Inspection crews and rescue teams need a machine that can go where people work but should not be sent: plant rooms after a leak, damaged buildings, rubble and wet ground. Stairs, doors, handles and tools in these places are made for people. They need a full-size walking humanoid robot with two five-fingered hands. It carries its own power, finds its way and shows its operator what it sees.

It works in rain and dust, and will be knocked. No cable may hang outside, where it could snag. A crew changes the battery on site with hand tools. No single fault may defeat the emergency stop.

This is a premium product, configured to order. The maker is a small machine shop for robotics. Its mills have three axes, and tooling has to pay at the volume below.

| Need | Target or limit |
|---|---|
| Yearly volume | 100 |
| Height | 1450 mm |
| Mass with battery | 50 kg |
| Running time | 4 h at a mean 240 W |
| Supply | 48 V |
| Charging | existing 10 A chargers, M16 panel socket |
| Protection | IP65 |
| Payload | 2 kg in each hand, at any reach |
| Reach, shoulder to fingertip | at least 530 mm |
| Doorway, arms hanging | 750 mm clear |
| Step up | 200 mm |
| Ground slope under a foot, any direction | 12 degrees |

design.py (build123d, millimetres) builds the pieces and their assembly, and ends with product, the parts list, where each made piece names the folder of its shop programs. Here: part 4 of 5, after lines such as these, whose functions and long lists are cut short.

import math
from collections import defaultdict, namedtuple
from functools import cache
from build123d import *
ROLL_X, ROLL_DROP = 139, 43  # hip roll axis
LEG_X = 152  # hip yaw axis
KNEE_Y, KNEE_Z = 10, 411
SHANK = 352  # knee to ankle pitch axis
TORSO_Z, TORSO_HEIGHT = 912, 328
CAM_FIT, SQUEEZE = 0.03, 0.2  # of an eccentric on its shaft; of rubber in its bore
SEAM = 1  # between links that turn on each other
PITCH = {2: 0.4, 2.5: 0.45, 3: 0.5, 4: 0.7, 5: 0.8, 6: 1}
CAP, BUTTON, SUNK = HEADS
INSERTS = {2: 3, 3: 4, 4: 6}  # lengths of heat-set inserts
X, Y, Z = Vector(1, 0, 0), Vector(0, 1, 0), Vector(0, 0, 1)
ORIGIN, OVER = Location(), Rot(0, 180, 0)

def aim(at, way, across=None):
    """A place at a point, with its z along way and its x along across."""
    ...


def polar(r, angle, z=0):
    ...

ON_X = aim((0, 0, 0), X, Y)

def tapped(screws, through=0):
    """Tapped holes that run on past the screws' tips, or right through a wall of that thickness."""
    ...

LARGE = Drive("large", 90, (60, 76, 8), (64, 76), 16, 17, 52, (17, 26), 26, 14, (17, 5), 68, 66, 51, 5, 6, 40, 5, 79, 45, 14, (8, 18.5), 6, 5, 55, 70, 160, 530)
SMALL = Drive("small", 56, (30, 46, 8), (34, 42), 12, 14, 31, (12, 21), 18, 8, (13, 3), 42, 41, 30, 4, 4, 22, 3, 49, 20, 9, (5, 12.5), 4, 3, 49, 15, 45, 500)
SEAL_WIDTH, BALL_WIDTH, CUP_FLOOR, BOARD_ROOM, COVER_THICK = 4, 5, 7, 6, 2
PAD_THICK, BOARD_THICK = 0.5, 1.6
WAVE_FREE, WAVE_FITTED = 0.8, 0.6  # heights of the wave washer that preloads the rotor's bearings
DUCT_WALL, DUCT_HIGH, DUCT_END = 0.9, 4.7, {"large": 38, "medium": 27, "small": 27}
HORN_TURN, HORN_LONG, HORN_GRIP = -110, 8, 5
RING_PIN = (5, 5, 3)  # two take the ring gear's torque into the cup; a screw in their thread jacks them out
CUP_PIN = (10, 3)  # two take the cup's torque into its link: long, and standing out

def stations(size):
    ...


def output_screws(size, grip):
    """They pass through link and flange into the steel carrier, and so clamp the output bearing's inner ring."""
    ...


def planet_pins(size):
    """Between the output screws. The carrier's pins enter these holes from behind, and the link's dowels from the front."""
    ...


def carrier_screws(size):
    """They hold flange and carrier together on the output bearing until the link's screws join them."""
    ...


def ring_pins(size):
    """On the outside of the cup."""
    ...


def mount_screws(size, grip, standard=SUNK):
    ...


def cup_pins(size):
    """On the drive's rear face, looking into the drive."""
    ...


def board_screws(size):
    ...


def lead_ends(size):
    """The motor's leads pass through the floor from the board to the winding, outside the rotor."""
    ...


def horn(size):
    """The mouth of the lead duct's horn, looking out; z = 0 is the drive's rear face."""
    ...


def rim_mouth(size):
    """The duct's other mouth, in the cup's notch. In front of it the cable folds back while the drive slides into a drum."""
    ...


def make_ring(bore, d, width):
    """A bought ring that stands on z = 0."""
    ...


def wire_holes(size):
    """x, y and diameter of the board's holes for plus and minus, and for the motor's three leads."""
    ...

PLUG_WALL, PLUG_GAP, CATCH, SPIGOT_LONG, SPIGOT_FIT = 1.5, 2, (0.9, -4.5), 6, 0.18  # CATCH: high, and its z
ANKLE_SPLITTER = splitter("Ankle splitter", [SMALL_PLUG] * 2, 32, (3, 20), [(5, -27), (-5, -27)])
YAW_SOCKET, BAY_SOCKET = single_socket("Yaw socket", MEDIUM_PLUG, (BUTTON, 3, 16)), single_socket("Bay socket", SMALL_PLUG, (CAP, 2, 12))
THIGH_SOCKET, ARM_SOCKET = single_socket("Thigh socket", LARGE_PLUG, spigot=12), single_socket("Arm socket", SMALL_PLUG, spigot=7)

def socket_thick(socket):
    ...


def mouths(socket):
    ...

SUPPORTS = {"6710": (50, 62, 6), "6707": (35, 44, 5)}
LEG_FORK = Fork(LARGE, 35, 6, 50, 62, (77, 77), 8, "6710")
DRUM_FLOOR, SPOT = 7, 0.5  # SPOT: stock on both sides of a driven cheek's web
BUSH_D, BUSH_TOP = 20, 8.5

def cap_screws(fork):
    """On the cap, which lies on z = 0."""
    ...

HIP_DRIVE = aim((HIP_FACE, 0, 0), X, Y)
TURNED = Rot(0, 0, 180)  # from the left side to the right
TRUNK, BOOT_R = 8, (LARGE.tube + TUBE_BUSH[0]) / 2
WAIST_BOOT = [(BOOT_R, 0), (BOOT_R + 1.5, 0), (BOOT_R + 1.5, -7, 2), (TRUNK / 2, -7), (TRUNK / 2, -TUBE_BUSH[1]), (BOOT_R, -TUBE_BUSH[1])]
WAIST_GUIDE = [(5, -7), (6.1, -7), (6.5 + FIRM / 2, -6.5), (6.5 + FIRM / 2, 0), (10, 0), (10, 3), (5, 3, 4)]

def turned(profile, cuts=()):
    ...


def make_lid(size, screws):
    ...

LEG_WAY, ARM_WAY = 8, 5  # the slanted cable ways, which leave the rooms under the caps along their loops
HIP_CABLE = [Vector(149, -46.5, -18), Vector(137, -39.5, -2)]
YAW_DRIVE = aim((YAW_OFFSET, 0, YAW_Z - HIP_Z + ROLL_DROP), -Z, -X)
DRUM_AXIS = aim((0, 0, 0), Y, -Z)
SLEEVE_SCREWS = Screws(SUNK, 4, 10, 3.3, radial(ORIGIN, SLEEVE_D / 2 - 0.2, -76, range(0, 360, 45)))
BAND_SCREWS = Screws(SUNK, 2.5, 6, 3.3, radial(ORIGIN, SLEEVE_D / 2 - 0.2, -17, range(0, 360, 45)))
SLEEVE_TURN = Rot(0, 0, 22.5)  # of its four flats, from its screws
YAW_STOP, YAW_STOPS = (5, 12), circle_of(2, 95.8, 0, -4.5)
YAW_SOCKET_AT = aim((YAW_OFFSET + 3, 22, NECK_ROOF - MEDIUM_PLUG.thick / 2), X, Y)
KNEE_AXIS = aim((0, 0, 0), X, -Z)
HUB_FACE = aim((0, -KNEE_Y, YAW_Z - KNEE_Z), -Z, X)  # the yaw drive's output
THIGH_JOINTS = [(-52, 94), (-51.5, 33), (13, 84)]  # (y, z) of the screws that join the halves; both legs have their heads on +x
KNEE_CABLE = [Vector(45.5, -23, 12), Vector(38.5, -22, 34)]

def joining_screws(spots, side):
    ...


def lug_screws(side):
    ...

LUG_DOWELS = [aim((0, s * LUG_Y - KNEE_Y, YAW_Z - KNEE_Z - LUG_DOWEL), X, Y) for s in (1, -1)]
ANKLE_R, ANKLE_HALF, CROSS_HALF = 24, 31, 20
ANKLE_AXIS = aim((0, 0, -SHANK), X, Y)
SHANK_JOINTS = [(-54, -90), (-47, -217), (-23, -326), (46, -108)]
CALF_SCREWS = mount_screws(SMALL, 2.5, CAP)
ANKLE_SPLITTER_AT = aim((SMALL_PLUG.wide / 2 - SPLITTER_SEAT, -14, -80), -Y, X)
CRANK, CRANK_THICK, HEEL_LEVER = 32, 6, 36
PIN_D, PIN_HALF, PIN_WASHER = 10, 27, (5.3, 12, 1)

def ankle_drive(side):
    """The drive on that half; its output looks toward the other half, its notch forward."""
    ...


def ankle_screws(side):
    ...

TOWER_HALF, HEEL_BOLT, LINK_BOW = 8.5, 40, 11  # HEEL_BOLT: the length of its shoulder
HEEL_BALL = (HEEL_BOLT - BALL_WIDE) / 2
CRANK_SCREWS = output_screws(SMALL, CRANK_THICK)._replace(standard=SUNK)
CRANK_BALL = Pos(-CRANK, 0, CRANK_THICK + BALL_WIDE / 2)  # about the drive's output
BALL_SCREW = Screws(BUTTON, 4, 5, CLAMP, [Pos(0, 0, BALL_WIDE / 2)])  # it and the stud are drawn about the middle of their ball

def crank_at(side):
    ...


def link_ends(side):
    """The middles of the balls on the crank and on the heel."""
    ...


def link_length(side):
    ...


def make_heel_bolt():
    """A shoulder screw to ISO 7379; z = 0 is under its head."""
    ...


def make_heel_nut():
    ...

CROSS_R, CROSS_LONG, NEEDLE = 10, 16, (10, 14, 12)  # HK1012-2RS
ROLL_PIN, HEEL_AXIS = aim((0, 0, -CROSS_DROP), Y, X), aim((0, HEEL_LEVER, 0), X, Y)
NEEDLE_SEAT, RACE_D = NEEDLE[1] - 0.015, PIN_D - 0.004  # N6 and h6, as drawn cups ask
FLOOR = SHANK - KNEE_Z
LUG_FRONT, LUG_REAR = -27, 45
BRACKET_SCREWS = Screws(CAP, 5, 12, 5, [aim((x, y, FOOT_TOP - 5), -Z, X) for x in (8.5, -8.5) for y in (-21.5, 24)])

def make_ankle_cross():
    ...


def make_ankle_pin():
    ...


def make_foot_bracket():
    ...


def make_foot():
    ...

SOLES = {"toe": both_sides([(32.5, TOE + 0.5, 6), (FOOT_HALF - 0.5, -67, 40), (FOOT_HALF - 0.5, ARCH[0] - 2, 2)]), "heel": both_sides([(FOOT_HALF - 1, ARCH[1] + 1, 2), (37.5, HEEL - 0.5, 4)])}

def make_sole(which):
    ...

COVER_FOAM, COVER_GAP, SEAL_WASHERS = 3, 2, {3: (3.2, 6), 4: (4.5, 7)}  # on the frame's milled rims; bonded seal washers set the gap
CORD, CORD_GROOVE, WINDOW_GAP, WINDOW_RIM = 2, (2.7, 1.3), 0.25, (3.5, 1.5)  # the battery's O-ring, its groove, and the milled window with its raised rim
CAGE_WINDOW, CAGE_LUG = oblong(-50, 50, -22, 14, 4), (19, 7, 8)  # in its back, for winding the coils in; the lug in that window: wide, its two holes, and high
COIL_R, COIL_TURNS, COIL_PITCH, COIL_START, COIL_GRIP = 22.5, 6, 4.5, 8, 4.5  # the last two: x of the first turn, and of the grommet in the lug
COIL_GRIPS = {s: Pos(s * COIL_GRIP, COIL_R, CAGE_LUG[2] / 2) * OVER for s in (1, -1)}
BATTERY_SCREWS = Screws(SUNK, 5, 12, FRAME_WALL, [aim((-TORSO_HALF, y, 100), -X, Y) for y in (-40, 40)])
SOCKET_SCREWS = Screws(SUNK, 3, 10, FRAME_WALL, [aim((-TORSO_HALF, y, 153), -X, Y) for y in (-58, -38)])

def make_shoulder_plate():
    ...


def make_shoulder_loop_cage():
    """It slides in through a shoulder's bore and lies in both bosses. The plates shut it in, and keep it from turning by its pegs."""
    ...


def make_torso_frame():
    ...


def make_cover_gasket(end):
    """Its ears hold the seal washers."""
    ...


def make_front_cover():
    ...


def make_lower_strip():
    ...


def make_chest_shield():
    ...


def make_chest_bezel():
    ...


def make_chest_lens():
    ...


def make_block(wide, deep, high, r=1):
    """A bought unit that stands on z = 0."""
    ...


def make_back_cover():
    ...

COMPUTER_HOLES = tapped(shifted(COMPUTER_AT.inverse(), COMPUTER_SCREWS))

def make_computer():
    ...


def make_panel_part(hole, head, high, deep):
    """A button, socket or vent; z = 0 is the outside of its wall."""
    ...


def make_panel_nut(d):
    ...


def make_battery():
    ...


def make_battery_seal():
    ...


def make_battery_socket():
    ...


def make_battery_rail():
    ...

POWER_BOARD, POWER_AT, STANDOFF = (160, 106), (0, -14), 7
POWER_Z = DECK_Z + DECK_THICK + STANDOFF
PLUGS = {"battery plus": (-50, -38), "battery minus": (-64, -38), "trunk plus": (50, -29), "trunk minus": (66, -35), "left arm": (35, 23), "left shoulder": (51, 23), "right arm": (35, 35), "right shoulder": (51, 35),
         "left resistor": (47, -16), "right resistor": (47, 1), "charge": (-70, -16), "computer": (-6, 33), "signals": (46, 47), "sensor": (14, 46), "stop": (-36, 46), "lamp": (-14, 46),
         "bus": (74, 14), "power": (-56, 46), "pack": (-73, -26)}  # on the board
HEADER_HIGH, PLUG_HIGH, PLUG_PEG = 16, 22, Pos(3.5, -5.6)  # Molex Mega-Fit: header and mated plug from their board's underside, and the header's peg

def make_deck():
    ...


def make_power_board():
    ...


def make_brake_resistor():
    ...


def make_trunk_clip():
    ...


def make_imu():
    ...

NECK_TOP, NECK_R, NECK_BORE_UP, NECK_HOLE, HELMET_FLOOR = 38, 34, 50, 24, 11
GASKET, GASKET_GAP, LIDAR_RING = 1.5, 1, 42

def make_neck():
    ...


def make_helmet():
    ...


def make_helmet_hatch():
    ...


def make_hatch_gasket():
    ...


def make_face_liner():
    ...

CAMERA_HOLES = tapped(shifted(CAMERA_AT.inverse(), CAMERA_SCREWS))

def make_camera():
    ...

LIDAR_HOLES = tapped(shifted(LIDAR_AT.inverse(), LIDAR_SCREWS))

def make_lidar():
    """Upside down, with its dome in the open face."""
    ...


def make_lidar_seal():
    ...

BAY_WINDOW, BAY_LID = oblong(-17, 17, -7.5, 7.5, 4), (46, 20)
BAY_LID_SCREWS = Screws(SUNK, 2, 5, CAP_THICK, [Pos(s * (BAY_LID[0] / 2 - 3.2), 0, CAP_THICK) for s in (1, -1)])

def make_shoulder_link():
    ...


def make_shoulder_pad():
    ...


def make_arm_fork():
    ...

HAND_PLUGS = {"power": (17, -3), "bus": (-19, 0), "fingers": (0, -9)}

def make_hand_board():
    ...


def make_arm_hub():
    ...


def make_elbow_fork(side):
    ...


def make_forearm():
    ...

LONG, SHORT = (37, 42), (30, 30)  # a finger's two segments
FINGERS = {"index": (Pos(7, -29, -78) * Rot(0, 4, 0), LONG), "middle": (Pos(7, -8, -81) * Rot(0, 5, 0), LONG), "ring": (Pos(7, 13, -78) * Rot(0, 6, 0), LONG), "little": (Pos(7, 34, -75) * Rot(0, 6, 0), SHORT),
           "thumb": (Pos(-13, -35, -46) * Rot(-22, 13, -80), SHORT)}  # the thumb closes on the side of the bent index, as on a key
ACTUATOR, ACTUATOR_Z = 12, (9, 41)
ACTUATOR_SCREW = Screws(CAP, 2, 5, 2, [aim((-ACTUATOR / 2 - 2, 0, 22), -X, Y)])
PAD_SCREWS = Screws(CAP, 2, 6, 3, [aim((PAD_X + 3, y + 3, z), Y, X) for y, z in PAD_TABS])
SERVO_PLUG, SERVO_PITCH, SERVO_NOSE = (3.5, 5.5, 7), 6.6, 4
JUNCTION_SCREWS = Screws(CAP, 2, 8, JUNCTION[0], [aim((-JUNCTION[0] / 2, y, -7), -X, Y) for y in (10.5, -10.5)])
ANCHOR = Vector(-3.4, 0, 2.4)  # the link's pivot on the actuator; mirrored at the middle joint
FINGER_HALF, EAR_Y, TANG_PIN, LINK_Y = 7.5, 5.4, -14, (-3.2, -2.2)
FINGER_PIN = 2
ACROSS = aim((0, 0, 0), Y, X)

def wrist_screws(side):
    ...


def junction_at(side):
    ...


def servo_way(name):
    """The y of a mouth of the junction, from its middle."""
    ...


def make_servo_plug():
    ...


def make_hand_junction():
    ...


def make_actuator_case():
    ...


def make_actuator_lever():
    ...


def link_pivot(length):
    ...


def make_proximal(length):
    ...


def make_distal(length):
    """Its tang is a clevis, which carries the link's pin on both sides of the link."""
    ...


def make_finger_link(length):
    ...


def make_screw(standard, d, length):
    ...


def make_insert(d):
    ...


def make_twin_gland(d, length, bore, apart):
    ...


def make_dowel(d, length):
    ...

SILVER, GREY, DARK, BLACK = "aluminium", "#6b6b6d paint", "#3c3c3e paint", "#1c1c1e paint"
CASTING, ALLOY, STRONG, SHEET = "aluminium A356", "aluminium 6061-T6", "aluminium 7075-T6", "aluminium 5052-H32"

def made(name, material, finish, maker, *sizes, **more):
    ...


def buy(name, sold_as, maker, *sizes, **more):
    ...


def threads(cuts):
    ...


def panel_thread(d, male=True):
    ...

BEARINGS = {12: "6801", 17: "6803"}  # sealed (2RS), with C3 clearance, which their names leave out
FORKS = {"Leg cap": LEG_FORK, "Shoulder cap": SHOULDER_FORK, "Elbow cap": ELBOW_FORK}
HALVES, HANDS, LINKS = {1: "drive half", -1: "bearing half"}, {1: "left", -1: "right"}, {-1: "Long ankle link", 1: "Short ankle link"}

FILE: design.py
HEEL_THREAD = {"d": 5, "pitch": PITCH[5]}
buy("Heel bolt", f"shoulder screw ISO 7379 6 x {HEEL_BOLT}, M5, 12.9, zinc flake", make_heel_bolt, material="alloy steel 42CrMo4", finish="zinc steel", grams=13,
    threads=[{**HEEL_THREAD, "male": True, "from": [0, 0, -HEEL_BOLT], "to": [0, 0, -HEEL_BOLT - 9.5]}])
buy("Heel nut", "ISO4032 M5", make_heel_nut, finish="stainless steel")
buy("Pin washer", "stainless washer {} x {} x {}".format(*PIN_WASHER), make_ring, *PIN_WASHER, material="stainless steel 304", finish="stainless steel", grams=0.7)
made("Ankle cross", "alloy steel 42CrMo4", BLACK, make_ankle_cross)
made("Ankle pin", "bearing steel 100Cr6", "steel", make_ankle_pin)
buy("Needle bearing", "drawn cup needle bearing HK1012-2RS", make_ring, NEEDLE[0] + 0.02, *NEEDLE[1:], material="steel", finish="steel", grams=4)
buy("Roll pin", "hardened and ground precision shaft 10 h6 x 60", make_dowel, RACE_D, 60, material="bearing steel 100Cr6", finish="steel", grams=37)
made("Foot bracket", STRONG, DARK, make_foot_bracket)
made("Foot", STRONG, "#4a4a4c paint", make_foot)
for which in SOLES:
    made(which.capitalize() + " sole", "rubber NR", "black rubber", make_sole, which)

made("Torso frame", CASTING, SILVER, make_torso_frame)
made("Shoulder plate", ALLOY, SILVER, make_shoulder_plate)
made("Shoulder loop cage", "PA12", "black plastic", make_shoulder_loop_cage)
COVER_GASKETS = {-1: "Front gasket", 1: "Back gasket"}
for end, name in COVER_GASKETS.items():
    made(name, "foam", "black rubber", make_cover_gasket, end)  # closed-cell EPDM
for d, sizes in SEAL_WASHERS.items():
    buy(f"Cover washer M{d}", "bonded seal washer {} x {} x {}".format(*sizes, COVER_GAP), make_ring, *sizes, COVER_GAP, material="steel", finish="stainless steel", grams=0.3)
buy("Battery seal", "O-ring NBR 152 x 2", make_battery_seal, material="rubber NBR", finish="black rubber", grams=4)
made("Front cover", "PA12", "#d2d3d5 paint", make_front_cover)
made("Chest shield", "PA12", "#d2d3d5 paint", make_chest_shield)
made("Chest bezel", "PA12", DARK, make_chest_bezel)
made("Chest lens", "resin", "#14a89b plastic", make_chest_lens)  # tinted and translucent
made("Lower strip", "PA12", DARK, make_lower_strip)
made("Back cover", CASTING, "#d2d3d5 paint", make_back_cover)
made("Battery rail", "acetal (POM)", "white plastic", make_battery_rail)
made("Deck", SHEET, SILVER, make_deck)
made("Power board", "FR4", "green", make_power_board)
buy("Brake resistor", "aluminium-housed brake resistor 2.2 ohm, 50 W, 500 J a pulse", make_brake_resistor, material="aluminium", finish="brass", grams=35)
HEAD_PAIR = 10  # between the two cables in the neck
buy("Waist gland", f"rubber cable boot {2 * BOOT_R:g} to {TRUNK}", turned, WAIST_BOOT, material="rubber CR", finish="black rubber", grams=2)
buy("Waist guide", "slit nylon cable bush 10 x 13, with a flared mouth", turned, WAIST_GUIDE, material="PA6", finish="white plastic", grams=1)
buy("Trunk clip", f"nylon cable clamp {TRUNK}, with a lug for M3", make_trunk_clip, material="PA6", finish="black plastic", grams=1)
buy("Neck gland", "slit silicone gland for two 4 mm cables", make_twin_gland, NECK_HOLE + 2 * SQUEEZE, 4, 4, HEAD_PAIR, material="silicone", finish="black rubber", grams=2)
buy("Spacer", f"nylon spacer 3.2 x 6 x {STANDOFF}", make_ring, 3.2, 6, STANDOFF, material="PA6", finish="white plastic", grams=0.2)
buy("Battery", "lithium-ion battery pack 48 V 20 Ah, 40 A and 80 A for 10 s, with protection board on CAN, thermistor, fuse and heater", make_battery, material="aluminium", finish=GREY, grams=5600, threads=threads(tapped(BATTERY_SCREWS)))
buy("Battery socket", "blind-mate battery socket 60 V 80 A, with CAN pair, guide pins and an insert that floats 1 mm", make_battery_socket, material="PA6", finish="black plastic", grams=30, threads=threads(tapped(SOCKET_SCREWS)))
buy("Computer", "embedded AI computer 12 V 40 W, conduction cooled, with radio, CAN and switched outputs", make_computer, material="aluminium", finish=BLACK, grams=600, threads=threads(COMPUTER_HOLES))
buy("Inertial sensor", "inertial measurement unit 12 V 0.5 W, CAN", make_imu, material="aluminium", finish="#c0281e paint", grams=20)
buy("Chest lamp", "LED module 12 V 1 W", make_block, 30, 20, 3, material="PC", finish="white plastic", grams=3)
buy("Stop button", "emergency stop button 16 mm, IP65, two break contacts 60 V 1 A", make_panel_part, 16, 24, 12, 24, material="PC", finish="#c0281e plastic", grams=20, threads=panel_thread(16))
buy("Power button", "latching push button 16 mm, IP65, 60 V 3 A", make_panel_part, 16, 18, 3, 24, material="stainless steel 304", finish="stainless steel", grams=14, threads=panel_thread(16))
buy("Charging socket", "panel socket M16, IP67, 60 V 10 A, with cap", make_panel_part, 16, 20, 5, 18, material="PA6", finish="black plastic", grams=18, threads=panel_thread(16))
buy("Vent", "membrane vent M12, IP67", make_panel_part, 12, 16, 5, 10, material="PA6", finish="black plastic", grams=4, threads=panel_thread(12))

for d in (12, 16):
    buy(f"Panel nut M{d}", f"panel nut M{d} x 1", make_panel_nut, d, material="brass", finish="nickel", grams=2, threads=panel_thread(d, False))
made("Neck", ALLOY, DARK, make_neck)
made("Helmet", "PA12", "#454547 paint", make_helmet)
made("Helmet hatch", "PA12", "#454547 paint", make_helmet_hatch)
made("Hatch gasket", "foam", "black rubber", make_hatch_gasket)  # closed-cell EPDM
buy("Seal washer M3", "bonded seal washer 3.2 x 6 x 1", make_ring, *SEAL_WASHERS[3], GASKET_GAP, material="steel", finish="stainless steel", grams=0.2)
buy("Lidar seal", f"O-ring NBR {LIDAR_RING} x {CORD}", make_lidar_seal, material="rubber NBR", finish="black rubber", grams=0.5)
made("Face liner", "resin", "#04201e plastic", make_face_liner)
buy("Camera", "stereo depth camera 5 V 3 W, USB, IP65", make_camera, material="aluminium", finish="#353537 paint", grams=110, threads=threads(CAMERA_HOLES))
buy("Lidar", "dome lidar 12 V 6.5 W, Ethernet", make_lidar, material="aluminium", finish="#2a2a2c paint", grams=200, threads=threads(LIDAR_HOLES))
buy("Side lamp", "LED module 12 V 0.3 W", make_block, 24, 12, 2, material="PC", finish="white plastic", grams=1)

made("Shoulder link", CASTING, SILVER, make_shoulder_link)
made("Shoulder pad", "PA12", "#58585a paint", make_shoulder_pad)
made("Arm fork", CASTING, SILVER, make_arm_fork)
made("Bay lid", SHEET, SILVER, make_lid, BAY_LID, BAY_LID_SCREWS)
made("Arm hub", ALLOY, SILVER, make_arm_hub)
ELBOW_FORKS = {1: "Elbow fork", -1: "Elbow fork right"}
for side, name in ELBOW_FORKS.items():
    made(name, CASTING, SILVER, make_elbow_fork, side)
made("Forearm", ALLOY, SILVER, make_forearm)
FINGER_DRIVE = "micro servo actuator with self-locking worm gear, 12 V 3 W, 0.7 N m, serial bus"
buy("Finger actuator", FINGER_DRIVE, make_actuator_case, material="steel", finish="blackened steel", grams=22, threads=threads(tapped(ACTUATOR_SCREW)))
buy("Finger lever", FINGER_DRIVE, make_actuator_lever, material="steel", finish="blackened steel", grams=4)
made("Hand board", "FR4", "green", make_hand_board)
buy("Hand junction", "passive six-way hub for a three-wire servo bus, 12 V 3 A", make_hand_junction, material="PA6", finish="black plastic", grams=4)
buy("Servo plug", "keyed three-pole crimp plug with friction lock, 1.5 mm pitch, 3 A", make_servo_plug, material="PA6", finish="white plastic", grams=0.2)
SEGMENTS = {LONG: " long", SHORT: " short"}
for (first, second), n in SEGMENTS.items():
    made("Proximal" + n, "PA12", DARK, make_proximal, first)
    made("Distal" + n, "PA12", DARK, make_distal, second)
    made("Finger link" + n, "stainless steel 304", "stainless steel", make_finger_link, first)

# ---------------------------------------------------------------- putting it together
places, bodies = defaultdict(list), {"pelvis": []}
joins, joints, loops, couples, drives, cables, tools, order = [], [], [], [], [], [], [], []
# The ways of the cables between their ends, each in the frame of its link
ROUTES = {
    "hip loop": [(12, 7, 44.5), (4.5, 16.5, 46), (-12.5, 20, 45), (-25, -11, 44), (12, -13.5, 46), (18, 8, 46.5)],
    "knee loop": [(17.5, -2.5, 40.5), (18.5, 9.5, 42.5), (11.5, 22.5, 44.5), (-24.5, 13, 45.5), (-27.5, -1, 46.5), (19, -18, 44.5), (23.5, -7, 46)],
    "shoulder loop": [(10, -4, 34), (11.5, 6, 41), (-6, 20.5, 46), (-21, 5, 44), (-8, -12, 45), (0, -14, 45)],
    "elbow loop": [(12, 4, 38), (9, 11.5, 39.5), (0, 17.5, 40), (-18.5, 1, 40), (-17, -7, 40), (19.5, -10, 40.5), (7.5, 19, 40)],
    "hip link": [(81.5, 2, 1), (95.5, 15.5, 9), (104, 19.5, 14.5), (127, 13, 20), (132, -13, 17), (118, -26.5, 14.5), (98, -28, 7.5), (86.5, -25, -10), (84.5, -10.5, -24), (86, 14, -21.5), (85, 26, -3.5), (86.5, 27, 16.5), (96.5, 15, 32), (101, -6.5, 35.5), (109.5, -23, 30), (124, -32, 15.5)],
    "left leg": [(6.5, 50.5, 34), (4, 40, 34), (-1, 5, 8.5), (6.5, 1, 2)],
    "right leg": [(-5, 45.5, 28), (-0.5, 36.5, 24.5), (-4, 3.5, -1), (-15, -1, -2.5)],
    "left hip pitch": [(6, 57.5, 18.5), (2, 49.5, 18), (-1, 41.5, 15)],
    "right hip pitch": [(-4, 49, 22), (0, 40.5, 20), (2, 33, 15.5)],
    "waist": [(-2.5, 57, 32), (1, 49.5, 36.5), (0.5, 19.5, 45.5)],
    "trunk": [(0, -6.5, 16), (0, -5, 1.5), (0, 1.5, -11.5), (0, 13, -21)],
    "waist coil": [(-21, 38, 49), (-37, 49, 39.5), (-61.5, -9, 11), (-27, -39, 27), (24, -41.5, 28), (55, 0, 22), (29, 58, 18), (-34, 60, 18), (-66.5, 0, 18), (-38, -60, 22), (9, -81, 46), (33, -83, 102)],
    "yaw spur": [(-15.5, -17.5, -64), (-22, -7, -67.5), (-14, 20, -68.5)],
    "yaw lead": [(15, -16, -67), (39, -15, -66), (49, -1.5, -67)],
    "thigh": [(0, -15, 122), (-11, -22, 94), (-36, -22, 60)],
    "upper ankle": [(-27, -45, -92), (-31, -45, -119)],
    "lower ankle": [(-22, -40, -79), (-10, -44, -105), (15, -47, -150), (29, -45, -176)],
    "shoulder bay": [(27, -1, -68), (21, -3, -67.5), (15.5, -3.5, -67.5), (10, -3, -66.5)],
    "elbow bay": [(24.5, -3.5, -68.5), (18.5, -5, -67.5), (12.5, -5, -67), (7.5, -4, -65.5)],
    "shoulder spur": [(28, 8.5, -65.5), (24, 11, -64)],
    "elbow spur": [(26.5, 7.5, -66), (23.5, 10.5, -64)],
    "bay lead": [(-5, -16, -67), (-19, -14, -66), (-27, -3, -65), (-26.5, 12, -63.5)],
    "upper arm": [(11, 13, 58), (11, 20.5, 76.5), (1.5, 14.5, 82), (-4, 10, 80.5), (-14, 2, 61)],
    "hand power": [(-18, 3.5, 51), (-17, 3, 58), (7, -2, 68)],
    "hand bus": [(-1, 1, 34), (-15, 1, 40)],
    "feed": [(0, 0, 0), (-1, 11, -18)],
    "index": [(9, -16, -26.5), (6, -9.5, -23.5)],
    "thumb": [(-1, -9, -4.5), (-1, 2, -14)],
    "middle": [(10, -5, -30), (4, 4, -22)],
    "ring": [(11, 10, -22.5), (3, 14, -16.5)],
    "little": [(4, 12.5, -22), (0, 13, -20.5), (-5.5, 21, -20)],
    "left arm": [(32, 15.5, 218), (14, 27.5, 229)],
    "right arm": [(29.5, 27, 219), (2, 31.5, 230.5)],
    "coil end": [(35.5, 15.5, 16.5), (37.5, -1.5, 22), (47.5, -13, 11.5), (56, -10.5, 3.5)],
    "left shoulder": [(48.5, 24.5, 222.5), (52.5, 39, 237.5), (62.5, 19.5, 256.5)],
    "right shoulder": [(17.5, 2, 218), (-11, -1, 208), (-57.5, -36.5, 236), (-58, -19, 253.5)],
    "battery plus": [(-89.5, -93, 172), (-67, -81, 213)],
    "battery minus": [(-90.5, -92.5, 169), (-78.5, -85.5, 208.5)],
    "pack": [(-103, -85, 169), (-86, -62, 211)],
    "trunk plus": [(45, -62, 214)],
    "trunk minus": [(54, -66, 213)],
    "bus": [(58, -62, 214), (70, -20, 209)],
    "left resistor": [(60, -45, 213), (88, -53, 196)],
    "right resistor": [(27.5, -18.5, 219), (-72, -46, 224), (-88.5, -48.5, 202.5)],
}


def way(place, direction=Z):
    return (place * Location(direction)).position - place.position


def point(place, *at):
    return (place * Pos(*at)).position


def copy(name, body, place):
    places[name].append(place)
    bodies.setdefault(body, []).append(latest(name))
    return latest(name)


def latest(name):
    return f"{name}-{len(places[name])}"


def step(steps, what, direction=None, travel=0):
    steps.append({"put": what if isinstance(what, list) else [what], **({"from": direction, "travel": travel} if direction else {})})
    return what


def put(steps, name, body, place, direction=None, travel=0, join=None):
    """Places a copy; it comes from a direction in its own frame. join: (other copy, how)."""
    new = step(steps, copy(name, body, place), direction and way(place, direction), travel)
    if join:
        joins.append([new, *join])
    return new


def group(name, steps):
    order.append({"group": name, "steps": steps})
    return "@" + name


def drive_in(steps, screws, body, place, sunk=0):
    """Screws that point the same way go in at one step; sunk: how deep their heads lie."""
    name = f"{ {CAP: 'Cap', BUTTON: 'Button', SUNK: 'Countersunk'}[screws.standard]} screw M{screws.d}x{screws.length}"
    buy(name, f"{screws.standard} M{screws.d}x{screws.length}", make_screw, *screws[:3], finish="blackened steel" if screws.d == 2 else "stainless steel")
    by_way = defaultdict(list)
    for p in screws.places:
        by_way[tuple(round(v, 4) for v in way(place * p))].append(copy(name, body, place * p))
    for direction, some in by_way.items():
        step(steps, some, Vector(direction), screws.length + 1 + sunk)


def melt_in(steps, screws, body, place, host):
    """Heat-set inserts for these screws."""
    d, length = screws.d, INSERTS[screws.d]
    buy(f"Insert M{d}", f"INSERT M{d}x{length}", make_insert, d, finish="brass")
    for p in screws.places:
        put(steps, f"Insert M{d}", body, place * p * Pos(0, 0, -screws.grip), Z, length + 1, (host, "press"))


def dowels(steps, d, length, body, spots, into, how="press"):
    """Parallel pins that go in at one step."""
    name = f"Dowel {d}x{length}"
    buy(name, f"ISO2338 {d}x{length}", make_dowel, d, length)
    new = step(steps, [copy(name, body, place) for place in spots], way(spots[0]), length + 6)
    joins.extend([pin, other, how] for pin in new for other in into)


def fasten(steps, size, screws, body, place, link):
    """Dowels and screws a link to an output flange. The dowels stand out, to be drawn with pliers."""
    deep = math.floor(-stations(size).flange / 2)
    dowels(steps, size.out_screw, 2 * math.ceil((screws.grip + deep) / 2 + 1), body, [place * p * Pos(0, 0, -deep) for p in planet_pins(size)], [link])
    drive_in(steps, screws, body, place, 4)


def seal_washers(steps, name, screws, body, place, depth):
    step(steps, [copy(name, body, place * p * Pos(0, 0, -depth)) for p in screws.places], way(place * screws.places[0]), 6)


def grommet(steps, bore, hole, length, body, place, host):
    """Grips the harness in a hole, and seals it there."""
    name = f"Grommet {bore:g}x{hole:g}x{length}"
    buy(name, f"slit silicone sleeve grommet {bore:g} x {hole:g} x {length}", make_ring, bore, hole + SQUEEZE, length, material="silicone", finish="black rubber")
    put(steps, name, body, place, Z, length + 8, (host, "press"))


def line_way(steps, ends, bore, hole, start, length, body, place, host):
    """A grommet in a slanted cable way, from so far past its first point."""
    grommet(steps, bore, hole, length, body, place * aim(ends[0], ends[0] - ends[1]) * Pos(0, 0, -start - length), host)


def bearing(steps, name, place, inner_body, outer_body, direction, travel):
    return step(steps, [copy(name + " inner", inner_body, place), copy(name + " outer", outer_body, place)], way(place, direction), travel)


def hinge(name, on, moves, place, limits=None, sign=1):
    joints.append({"name": name, "type": "hinge", "on": on, "moves": moves, "at": place.position, "axis": way(place) * sign, **({"range": limits} if limits else {})})


def cable(d, *through, finish="black rubber"):
    """through: (body, place, point, direction), the last two in that place's frame. Without a direction it follows the circle through its neighbours."""
    spots, run = [point(place, *at) for _, place, at, _ in through], []
    for k, (body, place, _, to) in enumerate(through):
        heading = way(place, Vector(to)) if to else sum(((b - a) / (b - a).length ** 2 for a, b in zip(spots[k - 1:k + 1], spots[k:])), Vector())
        run.append([body, spots[k], heading.normalized()])
    cables.append({"d": d, "finish": finish, "through": run})


def route(name, body, place, side=1):
    return [(body, place, (side * x, y, z), None) for x, y, z in ROUTES[name]]


def out_of(body, place):
    return body, place, (0, 0, 0), Z


def into(body, place):
    return body, place, (0, 0, 0), -Z


def duct_at(size, drive):
    return drive * Pos(0, 0, stations(size).rear)


def backward(*through):
    return [(body, place, at, to and -Vector(to)) for body, place, at, to in reversed(through)]


def service_loop(name, fork, axis, drum):
    """From the horn on the drum through the support bush and round under the cap. It winds up and unwinds with the joint like a clock spring, so that the cable bends and hardly twists.
    Its length reaches from bends of about three diameters at one end of the range to the wall of the recess at the other. The hip's 190 are nearly wound up when the leg hangs, and unwind as it spreads."""
    return [out_of(drum, duct_at(fork.size, axis * Pos(0, 0, fork.gap)) * horn(fork.size)), *route(name + " loop", drum, axis * OVER * Rot(0, 0, -90))]


def shoulder_coil(s, cage):
    """From the grommet in the cage's lug, round the shoulder pitch axis and in toward it. The coil winds up and unwinds with the joint."""
    rounds = [polar(COIL_R, 90 * k, COIL_START + COIL_PITCH * k / 4) for k in range(1, 4 * COIL_TURNS + 1)]
    return [*(("torso", cage * COIL_GRIPS[s], (0, 0, z), -Z) for z in (CAGE_LUG[2], 0)), *(("torso", cage, (s * p.Z, p.X, p.Y), None) for p in rounds), *route("coil end", "torso", cage, s)]


def rim_of(fork, axis):
    """Where the harness that passes a fork's drive comes out in the drum's link."""
    return duct_at(fork.size, axis * Pos(0, 0, fork.gap)) * rim_mouth(fork.size)


def from_plug(name, high=8):
    """Where a cable leaves the power board."""
    return "torso", Pos(*POWER_AT, TORSO_Z + POWER_Z), (*PLUGS[name], high), Z


def from_header(name):
    return [from_plug(name, high) for high in (HEADER_HIGH, PLUG_HIGH)]


def connect(steps, socket, body, place, hub=None, aside=None):
    """Fixes a socket and latches its plugs; aside names their group if they are latched first. Gives the places where their cables leave."""
    mating, ends = [] if aside else steps, []
    if hub:
        fixed = put(steps, socket.name, body, place, Z, 12, (hub, "press"))
    else:
        fixed = put(mating, socket.name, body, place) if aside else screw_socket(steps, socket, body, place)
    for plug, mouth in zip(socket.plugs, mouths(socket)):
        put(mating, "Plug " + plug.name, body, place * mouth, Z, plug.nose, (fixed, "snap"))
        ends.append(place * mouth * Pos(0, 0, plug.grip))
    if aside:
        step(steps, group(aside, mating), way(place * socket.screws.places[0]), 32)
        drive_in(steps, socket.screws, body, place)
    return ends


def screw_socket(steps, socket, body, place):
    fixed = put(steps, socket.name, body, place, way(socket.screws.places[0]), 32)
    drive_in(steps, socket.screws, body, place)
    return fixed


def back_of(socket, place):
    return place * Pos(0, 0, -socket.long - SPIGOT_LONG * bool(socket.spigot)) * OVER


def build_drive(name, size, place, fixed, output, turned_to=None, joint=None, rating=None, horned=True, passed_by=False):
    """One drive as a group."""
    z, n, shared, rotor = stations(size), " " + size.name, " large" if size is LARGE else " small", name + " rotor"
    balls, steps, spindle, flange_steps, cover_steps = "Bearing " + BEARINGS[size.balls[0]], [], [], [], []
    shaft = put(spindle, "Rotor shaft" + n, rotor, place)
    magnets = put(spindle, "Rotor" + n, rotor, place, Z, 30, (shaft, "glue"))
    front = bearing(spindle, balls, place * Pos(0, 0, z.gear - 4), rotor, fixed, Z, 20)
    rear = bearing(spindle, balls, place * Pos(0, 0, z.motor - BALL_WIDTH), rotor, fixed, -Z, 12)
    flange = put(flange_steps, "Output flange" + n, output, turned_to or place)
    rollers = bearing(flange_steps, "Crossed rollers" + n, place * Pos(0, 0, z.bearing), output, fixed, -Z, 12)
    tube = put(flange_steps, "Cable tube" + n, output, place, -Z, 12, (flange, "glue"))
    cup = put(steps, "Drive cup" + n, fixed, place)
    put(steps, f"Wave washer {size.balls[1]}", fixed, place * Pos(0, 0, z.motor - BALL_WIDTH - WAVE_FITTED), Z, 60)
    stator = put(steps, "Stator" + n, fixed, place, Z, 50, (cup, "glue"))
    step(steps, group(name + " spindle", spindle), way(place), 60)
    gear, carrier, cam = step(steps, [copy("Ring gear" + n, fixed, place), copy("Planet carrier" + n, output, turned_to or place), copy("Eccentric" + n, rotor, place)], way(place), 40)
    for p in ring_pins(size):
        put(steps, "Ring pin", fixed, place * p * Pos(0, 0, -RING_PIN[1] - 0.3), Z, 8, (cup, "press"))
    step(steps, group(name + " flange", flange_steps), way(place), 65)
    drive_in(steps, carrier_screws(size), output, turned_to or place, 5)
    nose = put(steps, "Drive nose" + n, fixed, place, Z, 16)
    put(steps, "Lip seal" + n, fixed, place * Pos(0, 0, -SEAM - SEAL_WIDTH), Z, 8, (nose, "press"))
    put(steps, "Rotor magnet" + shared, rotor, place * Pos(0, 0, z.floor + 0.2), -Z, 14, (shaft, "glue"))
    put(steps, "Thermal pad" + shared, fixed, place * Pos(0, 0, z.floor - PAD_THICK), -Z, 12)
    put(steps, "Driver board" + shared, fixed, place * Pos(0, 0, z.board + BOARD_THICK) * Rot(180, 0, 0), Z, 12)
    drive_in(steps, board_screws(size), fixed, place)
    put(steps, "Output magnet" + shared, output, place * Pos(0, 0, z.board - 2), -Z, 8, (tube, "press"))
    cover = put(cover_steps, "Drive cover" + n, fixed, place * Pos(0, 0, z.rear))
    tube_bush = put(cover_steps, "Tube bush" + shared, fixed, duct_at(size, place), Z, 8, (cover, "press"))
    put(cover_steps, "Tube seal" + shared, fixed, duct_at(size, place), Z, 6, (tube_bush, "press"))
    duct = put(cover_steps, "Lead duct" + (shared if horned else " plain"), fixed, duct_at(size, place), X, size.d / 2, (cover, "glue"))
    if horned:
        gripped, mouth = size.cable if passed_by else size.lead, duct_at(size, place) * horn(size)
        grommet(cover_steps, gripped, size.horn[0], HORN_GRIP, fixed, mouth * Pos(0, 0, -HORN_GRIP), duct)
        cable(gripped, (fixed, mouth, (0, 0, -HORN_LONG), Z), out_of(fixed, mouth))
    step(steps, group(name + " cover", cover_steps), -way(place), 10)
    dowels(steps, size.mount_screw, CUP_PIN[0], fixed, [place * p * OVER * Pos(0, 0, CUP_PIN[1] - CUP_PIN[0]) for p in cup_pins(size)], [cup, cover])
    joins.extend([a, b, "press"] for a, b in ((front[0], shaft), (rear[0], shaft), (cam, shaft), (rollers[0], flange), (carrier, flange), (rollers[1], nose)))
    hinge(rotor, fixed, rotor, place)
    turns = next(j for j in joints if j["name"] == name)
    sense, moved = (1, carrier) if turns["moves"] == output else (-1, gear)
    couples.append({"follows": rotor, "drive": name, "ratio": sense * round(way(place).dot(turns["axis"])) * size.ratio, "between": [cam, moved], "unit": True})
    drives.append({"joint": joint or name, "by": [stator, magnets], "rated": size.rated, "peak": size.peak, "speed": size.speed, "brake": False, **(rating or {})})
    board, winding = lead_ends(size)
    cable(4 if size is LARGE else 3, (fixed, place, winding + Z * 0.5, board - winding), (fixed, place, board - Z * PAD_THICK, board - winding), finish="#c0281e rubber")
    trough, hole = z.rear + DUCT_WALL + size.cable / 4 + 0.2, wire_holes(size)[0][0][0]  # the cores lie side by side here, as a flat cable
    first, last = size.horn[1] if horned else hole, DUCT_END[size.name] if passed_by or not horned else hole
    cable(size.cable / 2, (fixed, place, (first, 0, trough), X), (fixed, place, (last, 0, trough + 1), X))
    cable(size.lead / 2, (fixed, place, (hole, 0, trough), Z), (fixed, place, (hole, 0, z.board), Z))
    return group(name + " drive", steps)


def bush(steps, body, place, link, cable_d=0):
    new = put(steps, "Pilot bush", body, place, Z, 14, (link, "press"))
    if cable_d:
        grommet(steps, cable_d, 13, 7, body, place, new)
    return new


def guide(steps, body, place, pilot):
    """Lines a pilot bush with nylon, in which the cable turns freely; the hips take the same liner as the waist."""
    put(steps, "Waist guide", body, place * Pos(0, 0, BUSH_TOP), Z, 14, (pilot, "press"))


def fill_drum(steps, name, fork, axis, drum, drum_body, fork_body, standard=SUNK, turned_to=None):
    """The drive and the support bearing of a fork joint go into its drum."""
    drive = axis * Pos(0, 0, fork.gap)
    step(steps, build_drive(name, fork.size, drive, drum_body, fork_body, turned_to and turned_to * Pos(0, 0, fork.gap), passed_by=True), way(axis), 70)
    drive_in(steps, mount_screws(fork.size, DRUM_FLOOR, standard), drum_body, drive)
    _, outer = bearing(steps, "Bearing " + fork.support, axis * OVER * Pos(0, 0, fork.gap - SEAM - SUPPORTS[fork.support][2]), fork_body, drum_body, Z, 8)
    joins.append([outer, drum, "press"])


def slide_in(steps, what, off_seat, direction, travel):
    """Fork and drum pass each other with play, and then close on the spot face."""
    steps.append({"put": [what], "path": [off_seat * (SPOT + SEAM) / 2, direction * travel]})


def close_cheek(steps, fork, place, body, link, driven):
    """Bush and cap of one cheek; on the driven one also the screws of the output flange."""
    if driven:
        bush(steps, body, place * Pos(0, 0, fork.gap), link)
        fasten(steps, fork.size, output_screws(fork.size, fork.web), body, place * Pos(0, 0, fork.gap), link)
    else:
        put(steps, "Support bush " + fork.size.name, body, place * Pos(0, 0, fork.gap - SEAM), Z, 24, (link, "press"))
    put(steps, next(name for name in FORKS if FORKS[name] is fork), body, place * Pos(0, 0, fork.seat), Z, 5)
    drive_in(steps, cap_screws(fork), body, place * Pos(0, 0, fork.seat))


def build_foot(side, ankle):
    """Foot, bracket and cross as a group."""
    shank, cross_body, foot_body = (f"{side} {n}" for n in ("shank", "cross", "foot"))
    hinge(side + " ankle pitch", shank, cross_body, ankle * ON_X, [-40, 30])
    hinge(side + " ankle roll", cross_body, foot_body, ankle * ROLL_PIN, [-15, 15])
    steps, cross_steps = [], []
    cross = put(cross_steps, "Ankle cross", cross_body, ankle)
    for axis, half in ((ON_X, CROSS_HALF), (ROLL_PIN, CROSS_LONG)):
        for end in (ORIGIN, OVER):
            put(cross_steps, "Needle bearing", cross_body, ankle * axis * end * Pos(0, 0, half - NEEDLE[2] - 0.5), Z, 14, (cross, "press"))
    foot = put(steps, "Foot", foot_body, ankle)
    bracket = put(steps, "Foot bracket", foot_body, ankle, Z, 10)
    drive_in(steps, BRACKET_SCREWS, foot_body, ankle)
    put(steps, "Heel sleeve", foot_body, ankle * HEEL_AXIS, Z, 24, (bracket, "press"))
    for which in SOLES:
        put(steps, which.capitalize() + " sole", foot_body, ankle * Pos(0, 0, FLOOR), -Z, 5, (foot, "glue"))
    step(steps, group(side + " cross", cross_steps), Z, 45)
    put(steps, "Roll pin", foot_body, ankle * ROLL_PIN * Pos(0, 0, LUG_FRONT + 0.5), Z, 74, (bracket, "press"))
    return group(side + " foot", steps)


def mount_ankle_drive(steps, side, k, knee):
    """An ankle drive is dowelled and screwed into its open half shell, and takes its crank and its link. Gives the link with its bearings."""
    level, joint, other, lever = {1: ("lower", "roll", "pitch", HEEL_BALL), -1: ("upper", "pitch", "roll", HEEL_LEVER)}[k]
    shank, foot, name, link_body = (f"{side} {n}" for n in ("shank", "foot", level + " crank", level + " link"))
    drive, output, link_steps, crank_steps = knee * ankle_drive(k), knee * crank_at(k), [], []
    top, bottom = (point(knee, *p) for p in link_ends(k))
    along = (bottom - top).normalized()
    place = aim(top, along.cross(Y - along * along.dot(Y)), along)
    hinge(name, shank, name, drive)
    joints.append({"name": link_body, "type": "ball", "on": name, "moves": link_body, "at": top, "axis": along, "range": {"tilt": [-60, 60], "lean": [-60, 60], "turn": [-20, 20]}})
    loops.append({"between": [link_body, foot], "type": "ball", "at": bottom})
    both = 2 * lever / CRANK
    rating = {"rated": math.floor(SMALL.rated * both), "peak": math.floor(SMALL.peak * both), "speed": round(SMALL.speed * min(CRANK / lever, 1), -1), "with": f"{side} ankle {other}"}
    step(steps, build_drive(name, SMALL, drive, shank, name, output, f"{side} ankle {joint}", rating, horned=False), way(drive), 45)
    drive_in(steps, CALF_SCREWS, shank, drive)
    crank = put(crank_steps, "Crank", name, output)
    put(crank_steps, "Ball stud", name, output * CRANK_BALL, -Z, 18, (crank, "press"))
    step(steps, group(name, crank_steps), way(drive), 8)
    fasten(steps, SMALL, CRANK_SCREWS, name, output, crank)
    link = put(link_steps, LINKS[k], link_body, place)
    swinging = [link]
    for x, body, ball in ((0, name, output * CRANK_BALL), (link_length(k), foot, aim(bottom, -X * k, Y))):
        race, inner = step(link_steps, [copy("Link race", link_body, place * Pos(x, 0)), copy("Link ball", body, ball)], way(place), 12)
        joins.append([race, link, "press"])
        swinging += [race, inner]
    step(steps, group(link_body, link_steps), way(drive), 14)
    drive_in(steps, BALL_SCREW, name, output * CRANK_BALL)
    return swinging

def build_leg(s, pelvis, plug):
    """Gives the leg from its roll housing down as a group. plug: where its harness leaves the splitter."""
    side, turn = HANDS[s], ORIGIN if s > 0 else TURNED
    link, hip, thigh, shank = (f"{side} {n}" for n in ("hip link", "hip", "thigh", "shank"))
    roll = pelvis * turn * Pos(ROLL_X, 0, -ROLL_DROP)
    yaw, knee = roll * YAW_DRIVE, Pos(s * LEG_X, KNEE_Y, KNEE_Z)
    hinge(side + " hip roll", link, hip, roll * DRUM_AXIS, [-20, 90], -1)
    joints[-1]["after"] = {side + " shoulder roll": 90}  # the hanging hand is in the way of the spread leg
    hinge(side + " hip yaw", hip, thigh, yaw, [-35, 35], -s)
    hinge(side + " knee", thigh, shank, knee * KNEE_AXIS, [0, 135])

    hip_steps, sleeve_steps, floor_steps, steps = [], [], [], []
    sleeve = put(sleeve_steps, "Yaw sleeve", hip, yaw * SLEEVE_TURN)
    step(sleeve_steps, build_drive(side + " hip yaw", LARGE, yaw, hip, thigh, knee * HUB_FACE), way(yaw), 70)
    drive_in(sleeve_steps, mount_screws(LARGE, 6), hip, yaw)
    put(sleeve_steps, "Yaw band", hip, yaw, Z, 26)
    drive_in(sleeve_steps, BAND_SCREWS, hip, yaw)
    hub = put(sleeve_steps, "Thigh hub", thigh, knee * HUB_FACE, Z, 8)
    fasten(sleeve_steps, LARGE, output_screws(LARGE, 6), thigh, knee * HUB_FACE, hub)
    for p in YAW_STOPS:
        put(sleeve_steps, "Yaw stop pin", thigh, knee * HUB_FACE * p, Z, YAW_STOP[1] + 6, (hub, "press"))
    thigh_socket = knee * HUB_FACE * Pos(0, 0, 8 + THIGH_SOCKET.long)
    knee_plug, = connect(sleeve_steps, THIGH_SOCKET, thigh, thigh_socket, hub)
    dowels(sleeve_steps, 6, 30, thigh, [knee * place * Pos(0, 0, -15) for place in LUG_DOWELS], [hub])
    housing = put(hip_steps, "Roll housing", hip, roll)
    fill_drum(hip_steps, side + " hip roll", LEG_FORK, roll * DRUM_AXIS, housing, hip, link)
    yaw_plug, = connect(hip_steps, YAW_SOCKET, hip, roll * YAW_SOCKET_AT, aside=side + " yaw plug")
    step(hip_steps, group(side + " sleeve", sleeve_steps), -Z, 20)
    drive_in(hip_steps, SLEEVE_SCREWS, hip, yaw)
    put(hip_steps, "Plug cover", hip, yaw, X, 10, (sleeve, "glue"))

    foot = build_foot(side, knee * Pos(0, 0, -SHANK))
    floor = put(floor_steps, f"Shank floor half {side}", shank, knee)
    fill_drum(floor_steps, side + " knee", LEG_FORK, knee * KNEE_AXIS, floor, shank, thigh)
    mount_ankle_drive(floor_steps, side, -1, knee)
    ankle_plugs = connect(floor_steps, ANKLE_SPLITTER, shank, knee * ANKLE_SPLITTER_AT)
    put(steps, f"Shank open half {side}", shank, knee)
    short_link = mount_ankle_drive(steps, side, 1, knee)
    step(steps, group(side + " calf", floor_steps), -X, 80)
    steps[-1]["aside"] = dict.fromkeys(short_link, [0, -23, 0])  # the short link is swung forward on its ball, so that the long one passes
    drive_in(steps, joining_screws(SHANK_JOINTS, -s), shank, knee)
    step(steps, foot, -Z, 45)
    put(steps, "Ankle pin", shank, knee * ANKLE_AXIS, Z, 62)
    for k in (1, -1):
        put(steps, "Pin washer", shank, knee * ankle_screws(k).places[0] * Pos(0, 0, -PIN_WASHER[2]), Z, 6)
        drive_in(steps, ankle_screws(k), shank, knee)
    heel = knee * Pos(0, 0, -SHANK) * HEEL_AXIS
    put(steps, "Heel bolt", side + " foot", heel * Pos(0, 0, HEEL_BOLT / 2), Z, HEEL_BOLT + 12)
    put(steps, "Heel nut", side + " foot", heel * OVER * Pos(0, 0, HEEL_BOLT / 2), Z, 12)
    half = put(steps, "Thigh drive half", thigh, knee, X, 60)
    close_cheek(steps, LEG_FORK, knee * KNEE_AXIS, thigh, half, True)
    step(steps, group(side + " hip", hip_steps), -X, 110)
    half = put(steps, "Thigh bearing half", thigh, knee, -X, 60)
    for screws in (joining_screws(THIGH_JOINTS, 1), lug_screws(1), lug_screws(-1)):
        drive_in(steps, screws, thigh, knee, 45)
    c, d = (Vector(-p.X, p.Y, p.Z) for p in KNEE_CABLE)
    line_way(steps, (c, d), LARGE.cable, LEG_WAY, 10, 10, thigh, knee, half)
    close_cheek(steps, LEG_FORK, knee * KNEE_AXIS * OVER, thigh, half, False)

    at, (a, b), harness = pelvis * turn, HIP_CABLE, LARGE.cable
    cable(harness, out_of("pelvis", plug), *route(side + " leg", "pelvis", pelvis), (link, at * HIP_DRIVE, (0, 0, -30), Z), *route("hip link", link, at),
          (link, at, b, a - b), (link, at, a + (b - a) / 5, a - b), *backward(*service_loop("hip", LEG_FORK, roll * DRUM_AXIS, hip)))
    down = out_of(hip, rim_of(LEG_FORK, roll * DRUM_AXIS))
    cable(harness, down, out_of(hip, duct_at(LARGE, yaw)), into(thigh, back_of(THIGH_SOCKET, thigh_socket)))
    cable(LARGE.lead, down, *route("yaw spur", hip, roll), into(hip, back_of(YAW_SOCKET, roll * YAW_SOCKET_AT)))
    cable(LARGE.lead, out_of(hip, duct_at(LARGE, yaw) * horn(LARGE)), *route("yaw lead", hip, roll), into(hip, yaw_plug))
    cable(harness, out_of(thigh, knee_plug), *route("thigh", thigh, knee), (thigh, knee, d, c - d), (thigh, knee, c, c - d), *backward(*service_loop("knee", LEG_FORK, knee * KNEE_AXIS, shank)))
    cable(harness, out_of(shank, rim_of(LEG_FORK, knee * KNEE_AXIS)), (shank, knee * ANKLE_SPLITTER_AT, (2.5, socket_thick(ANKLE_SPLITTER) / 2, ANKLE_SPLITTER_AT.position.Y), -Y))
    for k, name, end in zip((-1, 1), ("upper ankle", "lower ankle"), ankle_plugs):
        cable(SMALL.lead, out_of(shank, end), *route(name, shank, knee), into(shank, duct_at(SMALL, knee * ankle_drive(k)) * rim_mouth(SMALL)))
    return group(side + " leg", steps)


def build_hand(s, wrist, forearm, board):
    side, steps = HANDS[s], []
    palm = put(steps, "Palm " + side, forearm, wrist)
    melt_in(steps, wrist_screws(s), forearm, wrist, palm)
    at, pad_steps = wrist * junction_at(s), []
    melt_in(steps, JUNCTION_SCREWS, forearm, at, palm)
    junction = put(steps, "Hand junction", forearm, at, -X, 20)
    drive_in(steps, JUNCTION_SCREWS, forearm, at)

    def plug_in(name, start):
        mouth = at * Pos(0, s * servo_way(name))
        put(steps, "Servo plug", forearm, mouth, Z, SERVO_NOSE + 0.5, (junction, "press"))
        cable(2, start, *route(name, forearm, wrist, s), into(forearm, mouth * Pos(0, 0, SERVO_PLUG[2] - SERVO_NOSE)))

    plug_in("feed", (forearm, board, (*HAND_PLUGS["fingers"], BOARD_THICK), Z))
    for name, (local, segments) in FINGERS.items():
        flip = lambda v: Vector(s * v.X, v.Y, v.Z)
        place, length, n, finger = wrist * aim(flip(local.position), flip(way(local)), flip(way(local, X))), segments[0], SEGMENTS[segments], f"{side} {name}"
        tip, link, finger_steps, middle = finger + " tip", finger + " link", [], place * Pos(0, 0, -length)
        anchor, pivot = point(place, *ANCHOR), point(place, *link_pivot(length))
        hinge(finger, forearm, finger, place * ACROSS, [0, 60 if name == "thumb" else 70])
        hinge(tip, finger, tip, middle * ACROSS)
        hinge(link, forearm, link, place * Location(ANCHOR) * ACROSS)
        loops.append({"between": [link, tip], "at": pivot, "axis": way(place, Y)})
        case, lever = step(finger_steps, [copy("Finger actuator", forearm, place), copy("Finger lever", finger, place)])
        put(finger_steps, "Finger link" + n, link, aim((anchor + pivot) / 2 + way(place, Y) * LINK_Y[0], way(place, Y), pivot - anchor), -Z, 4)
        proximal = put(finger_steps, "Proximal" + n, finger, place, -Z, 50)
        distal = put(finger_steps, "Distal" + n, tip, middle, -Z, 16)
        for z, long in ((TANG_PIN, 8), (-length, 14)):
            dowels(finger_steps, FINGER_PIN, long, finger, [place * Pos(0, 7 - long, z) * ACROSS], [proximal], "glue")
        dowels(finger_steps, FINGER_PIN, 10, tip, [place * Location(link_pivot(length)) * ACROSS * OVER * Pos(0, 0, -5)], [distal], "glue")
        step(steps, group(finger, finger_steps), -way(place), 50)
        drive_in(steps, ACTUATOR_SCREW, forearm, place, 8)
        drives.append({"joint": finger, "by": [case, lever], "rated": 0.4, "peak": 0.7, "speed": 100, "brake": True})  # no brake, but a worm that locks itself
        plug_in(name, out_of(forearm, place * Pos(0, 0, ACTUATOR_Z[1])))
    screws = PAD_SCREWS._replace(places=[Pos((s - 1) * p.position.X, 0) * p for p in PAD_SCREWS.places])
    melt_in(pad_steps, screws, forearm, wrist, put(pad_steps, "Palm pad " + side, forearm, wrist))
    step(steps, group(side + " palm pad", pad_steps), way(wrist, -X * s), 20)
    drive_in(steps, screws, forearm, wrist, 14)
    tools.append({"on": palm, "at": point(wrist, -15 * s, 0, -75), "payload_kg": 2})
    return group(side + " hand", steps)
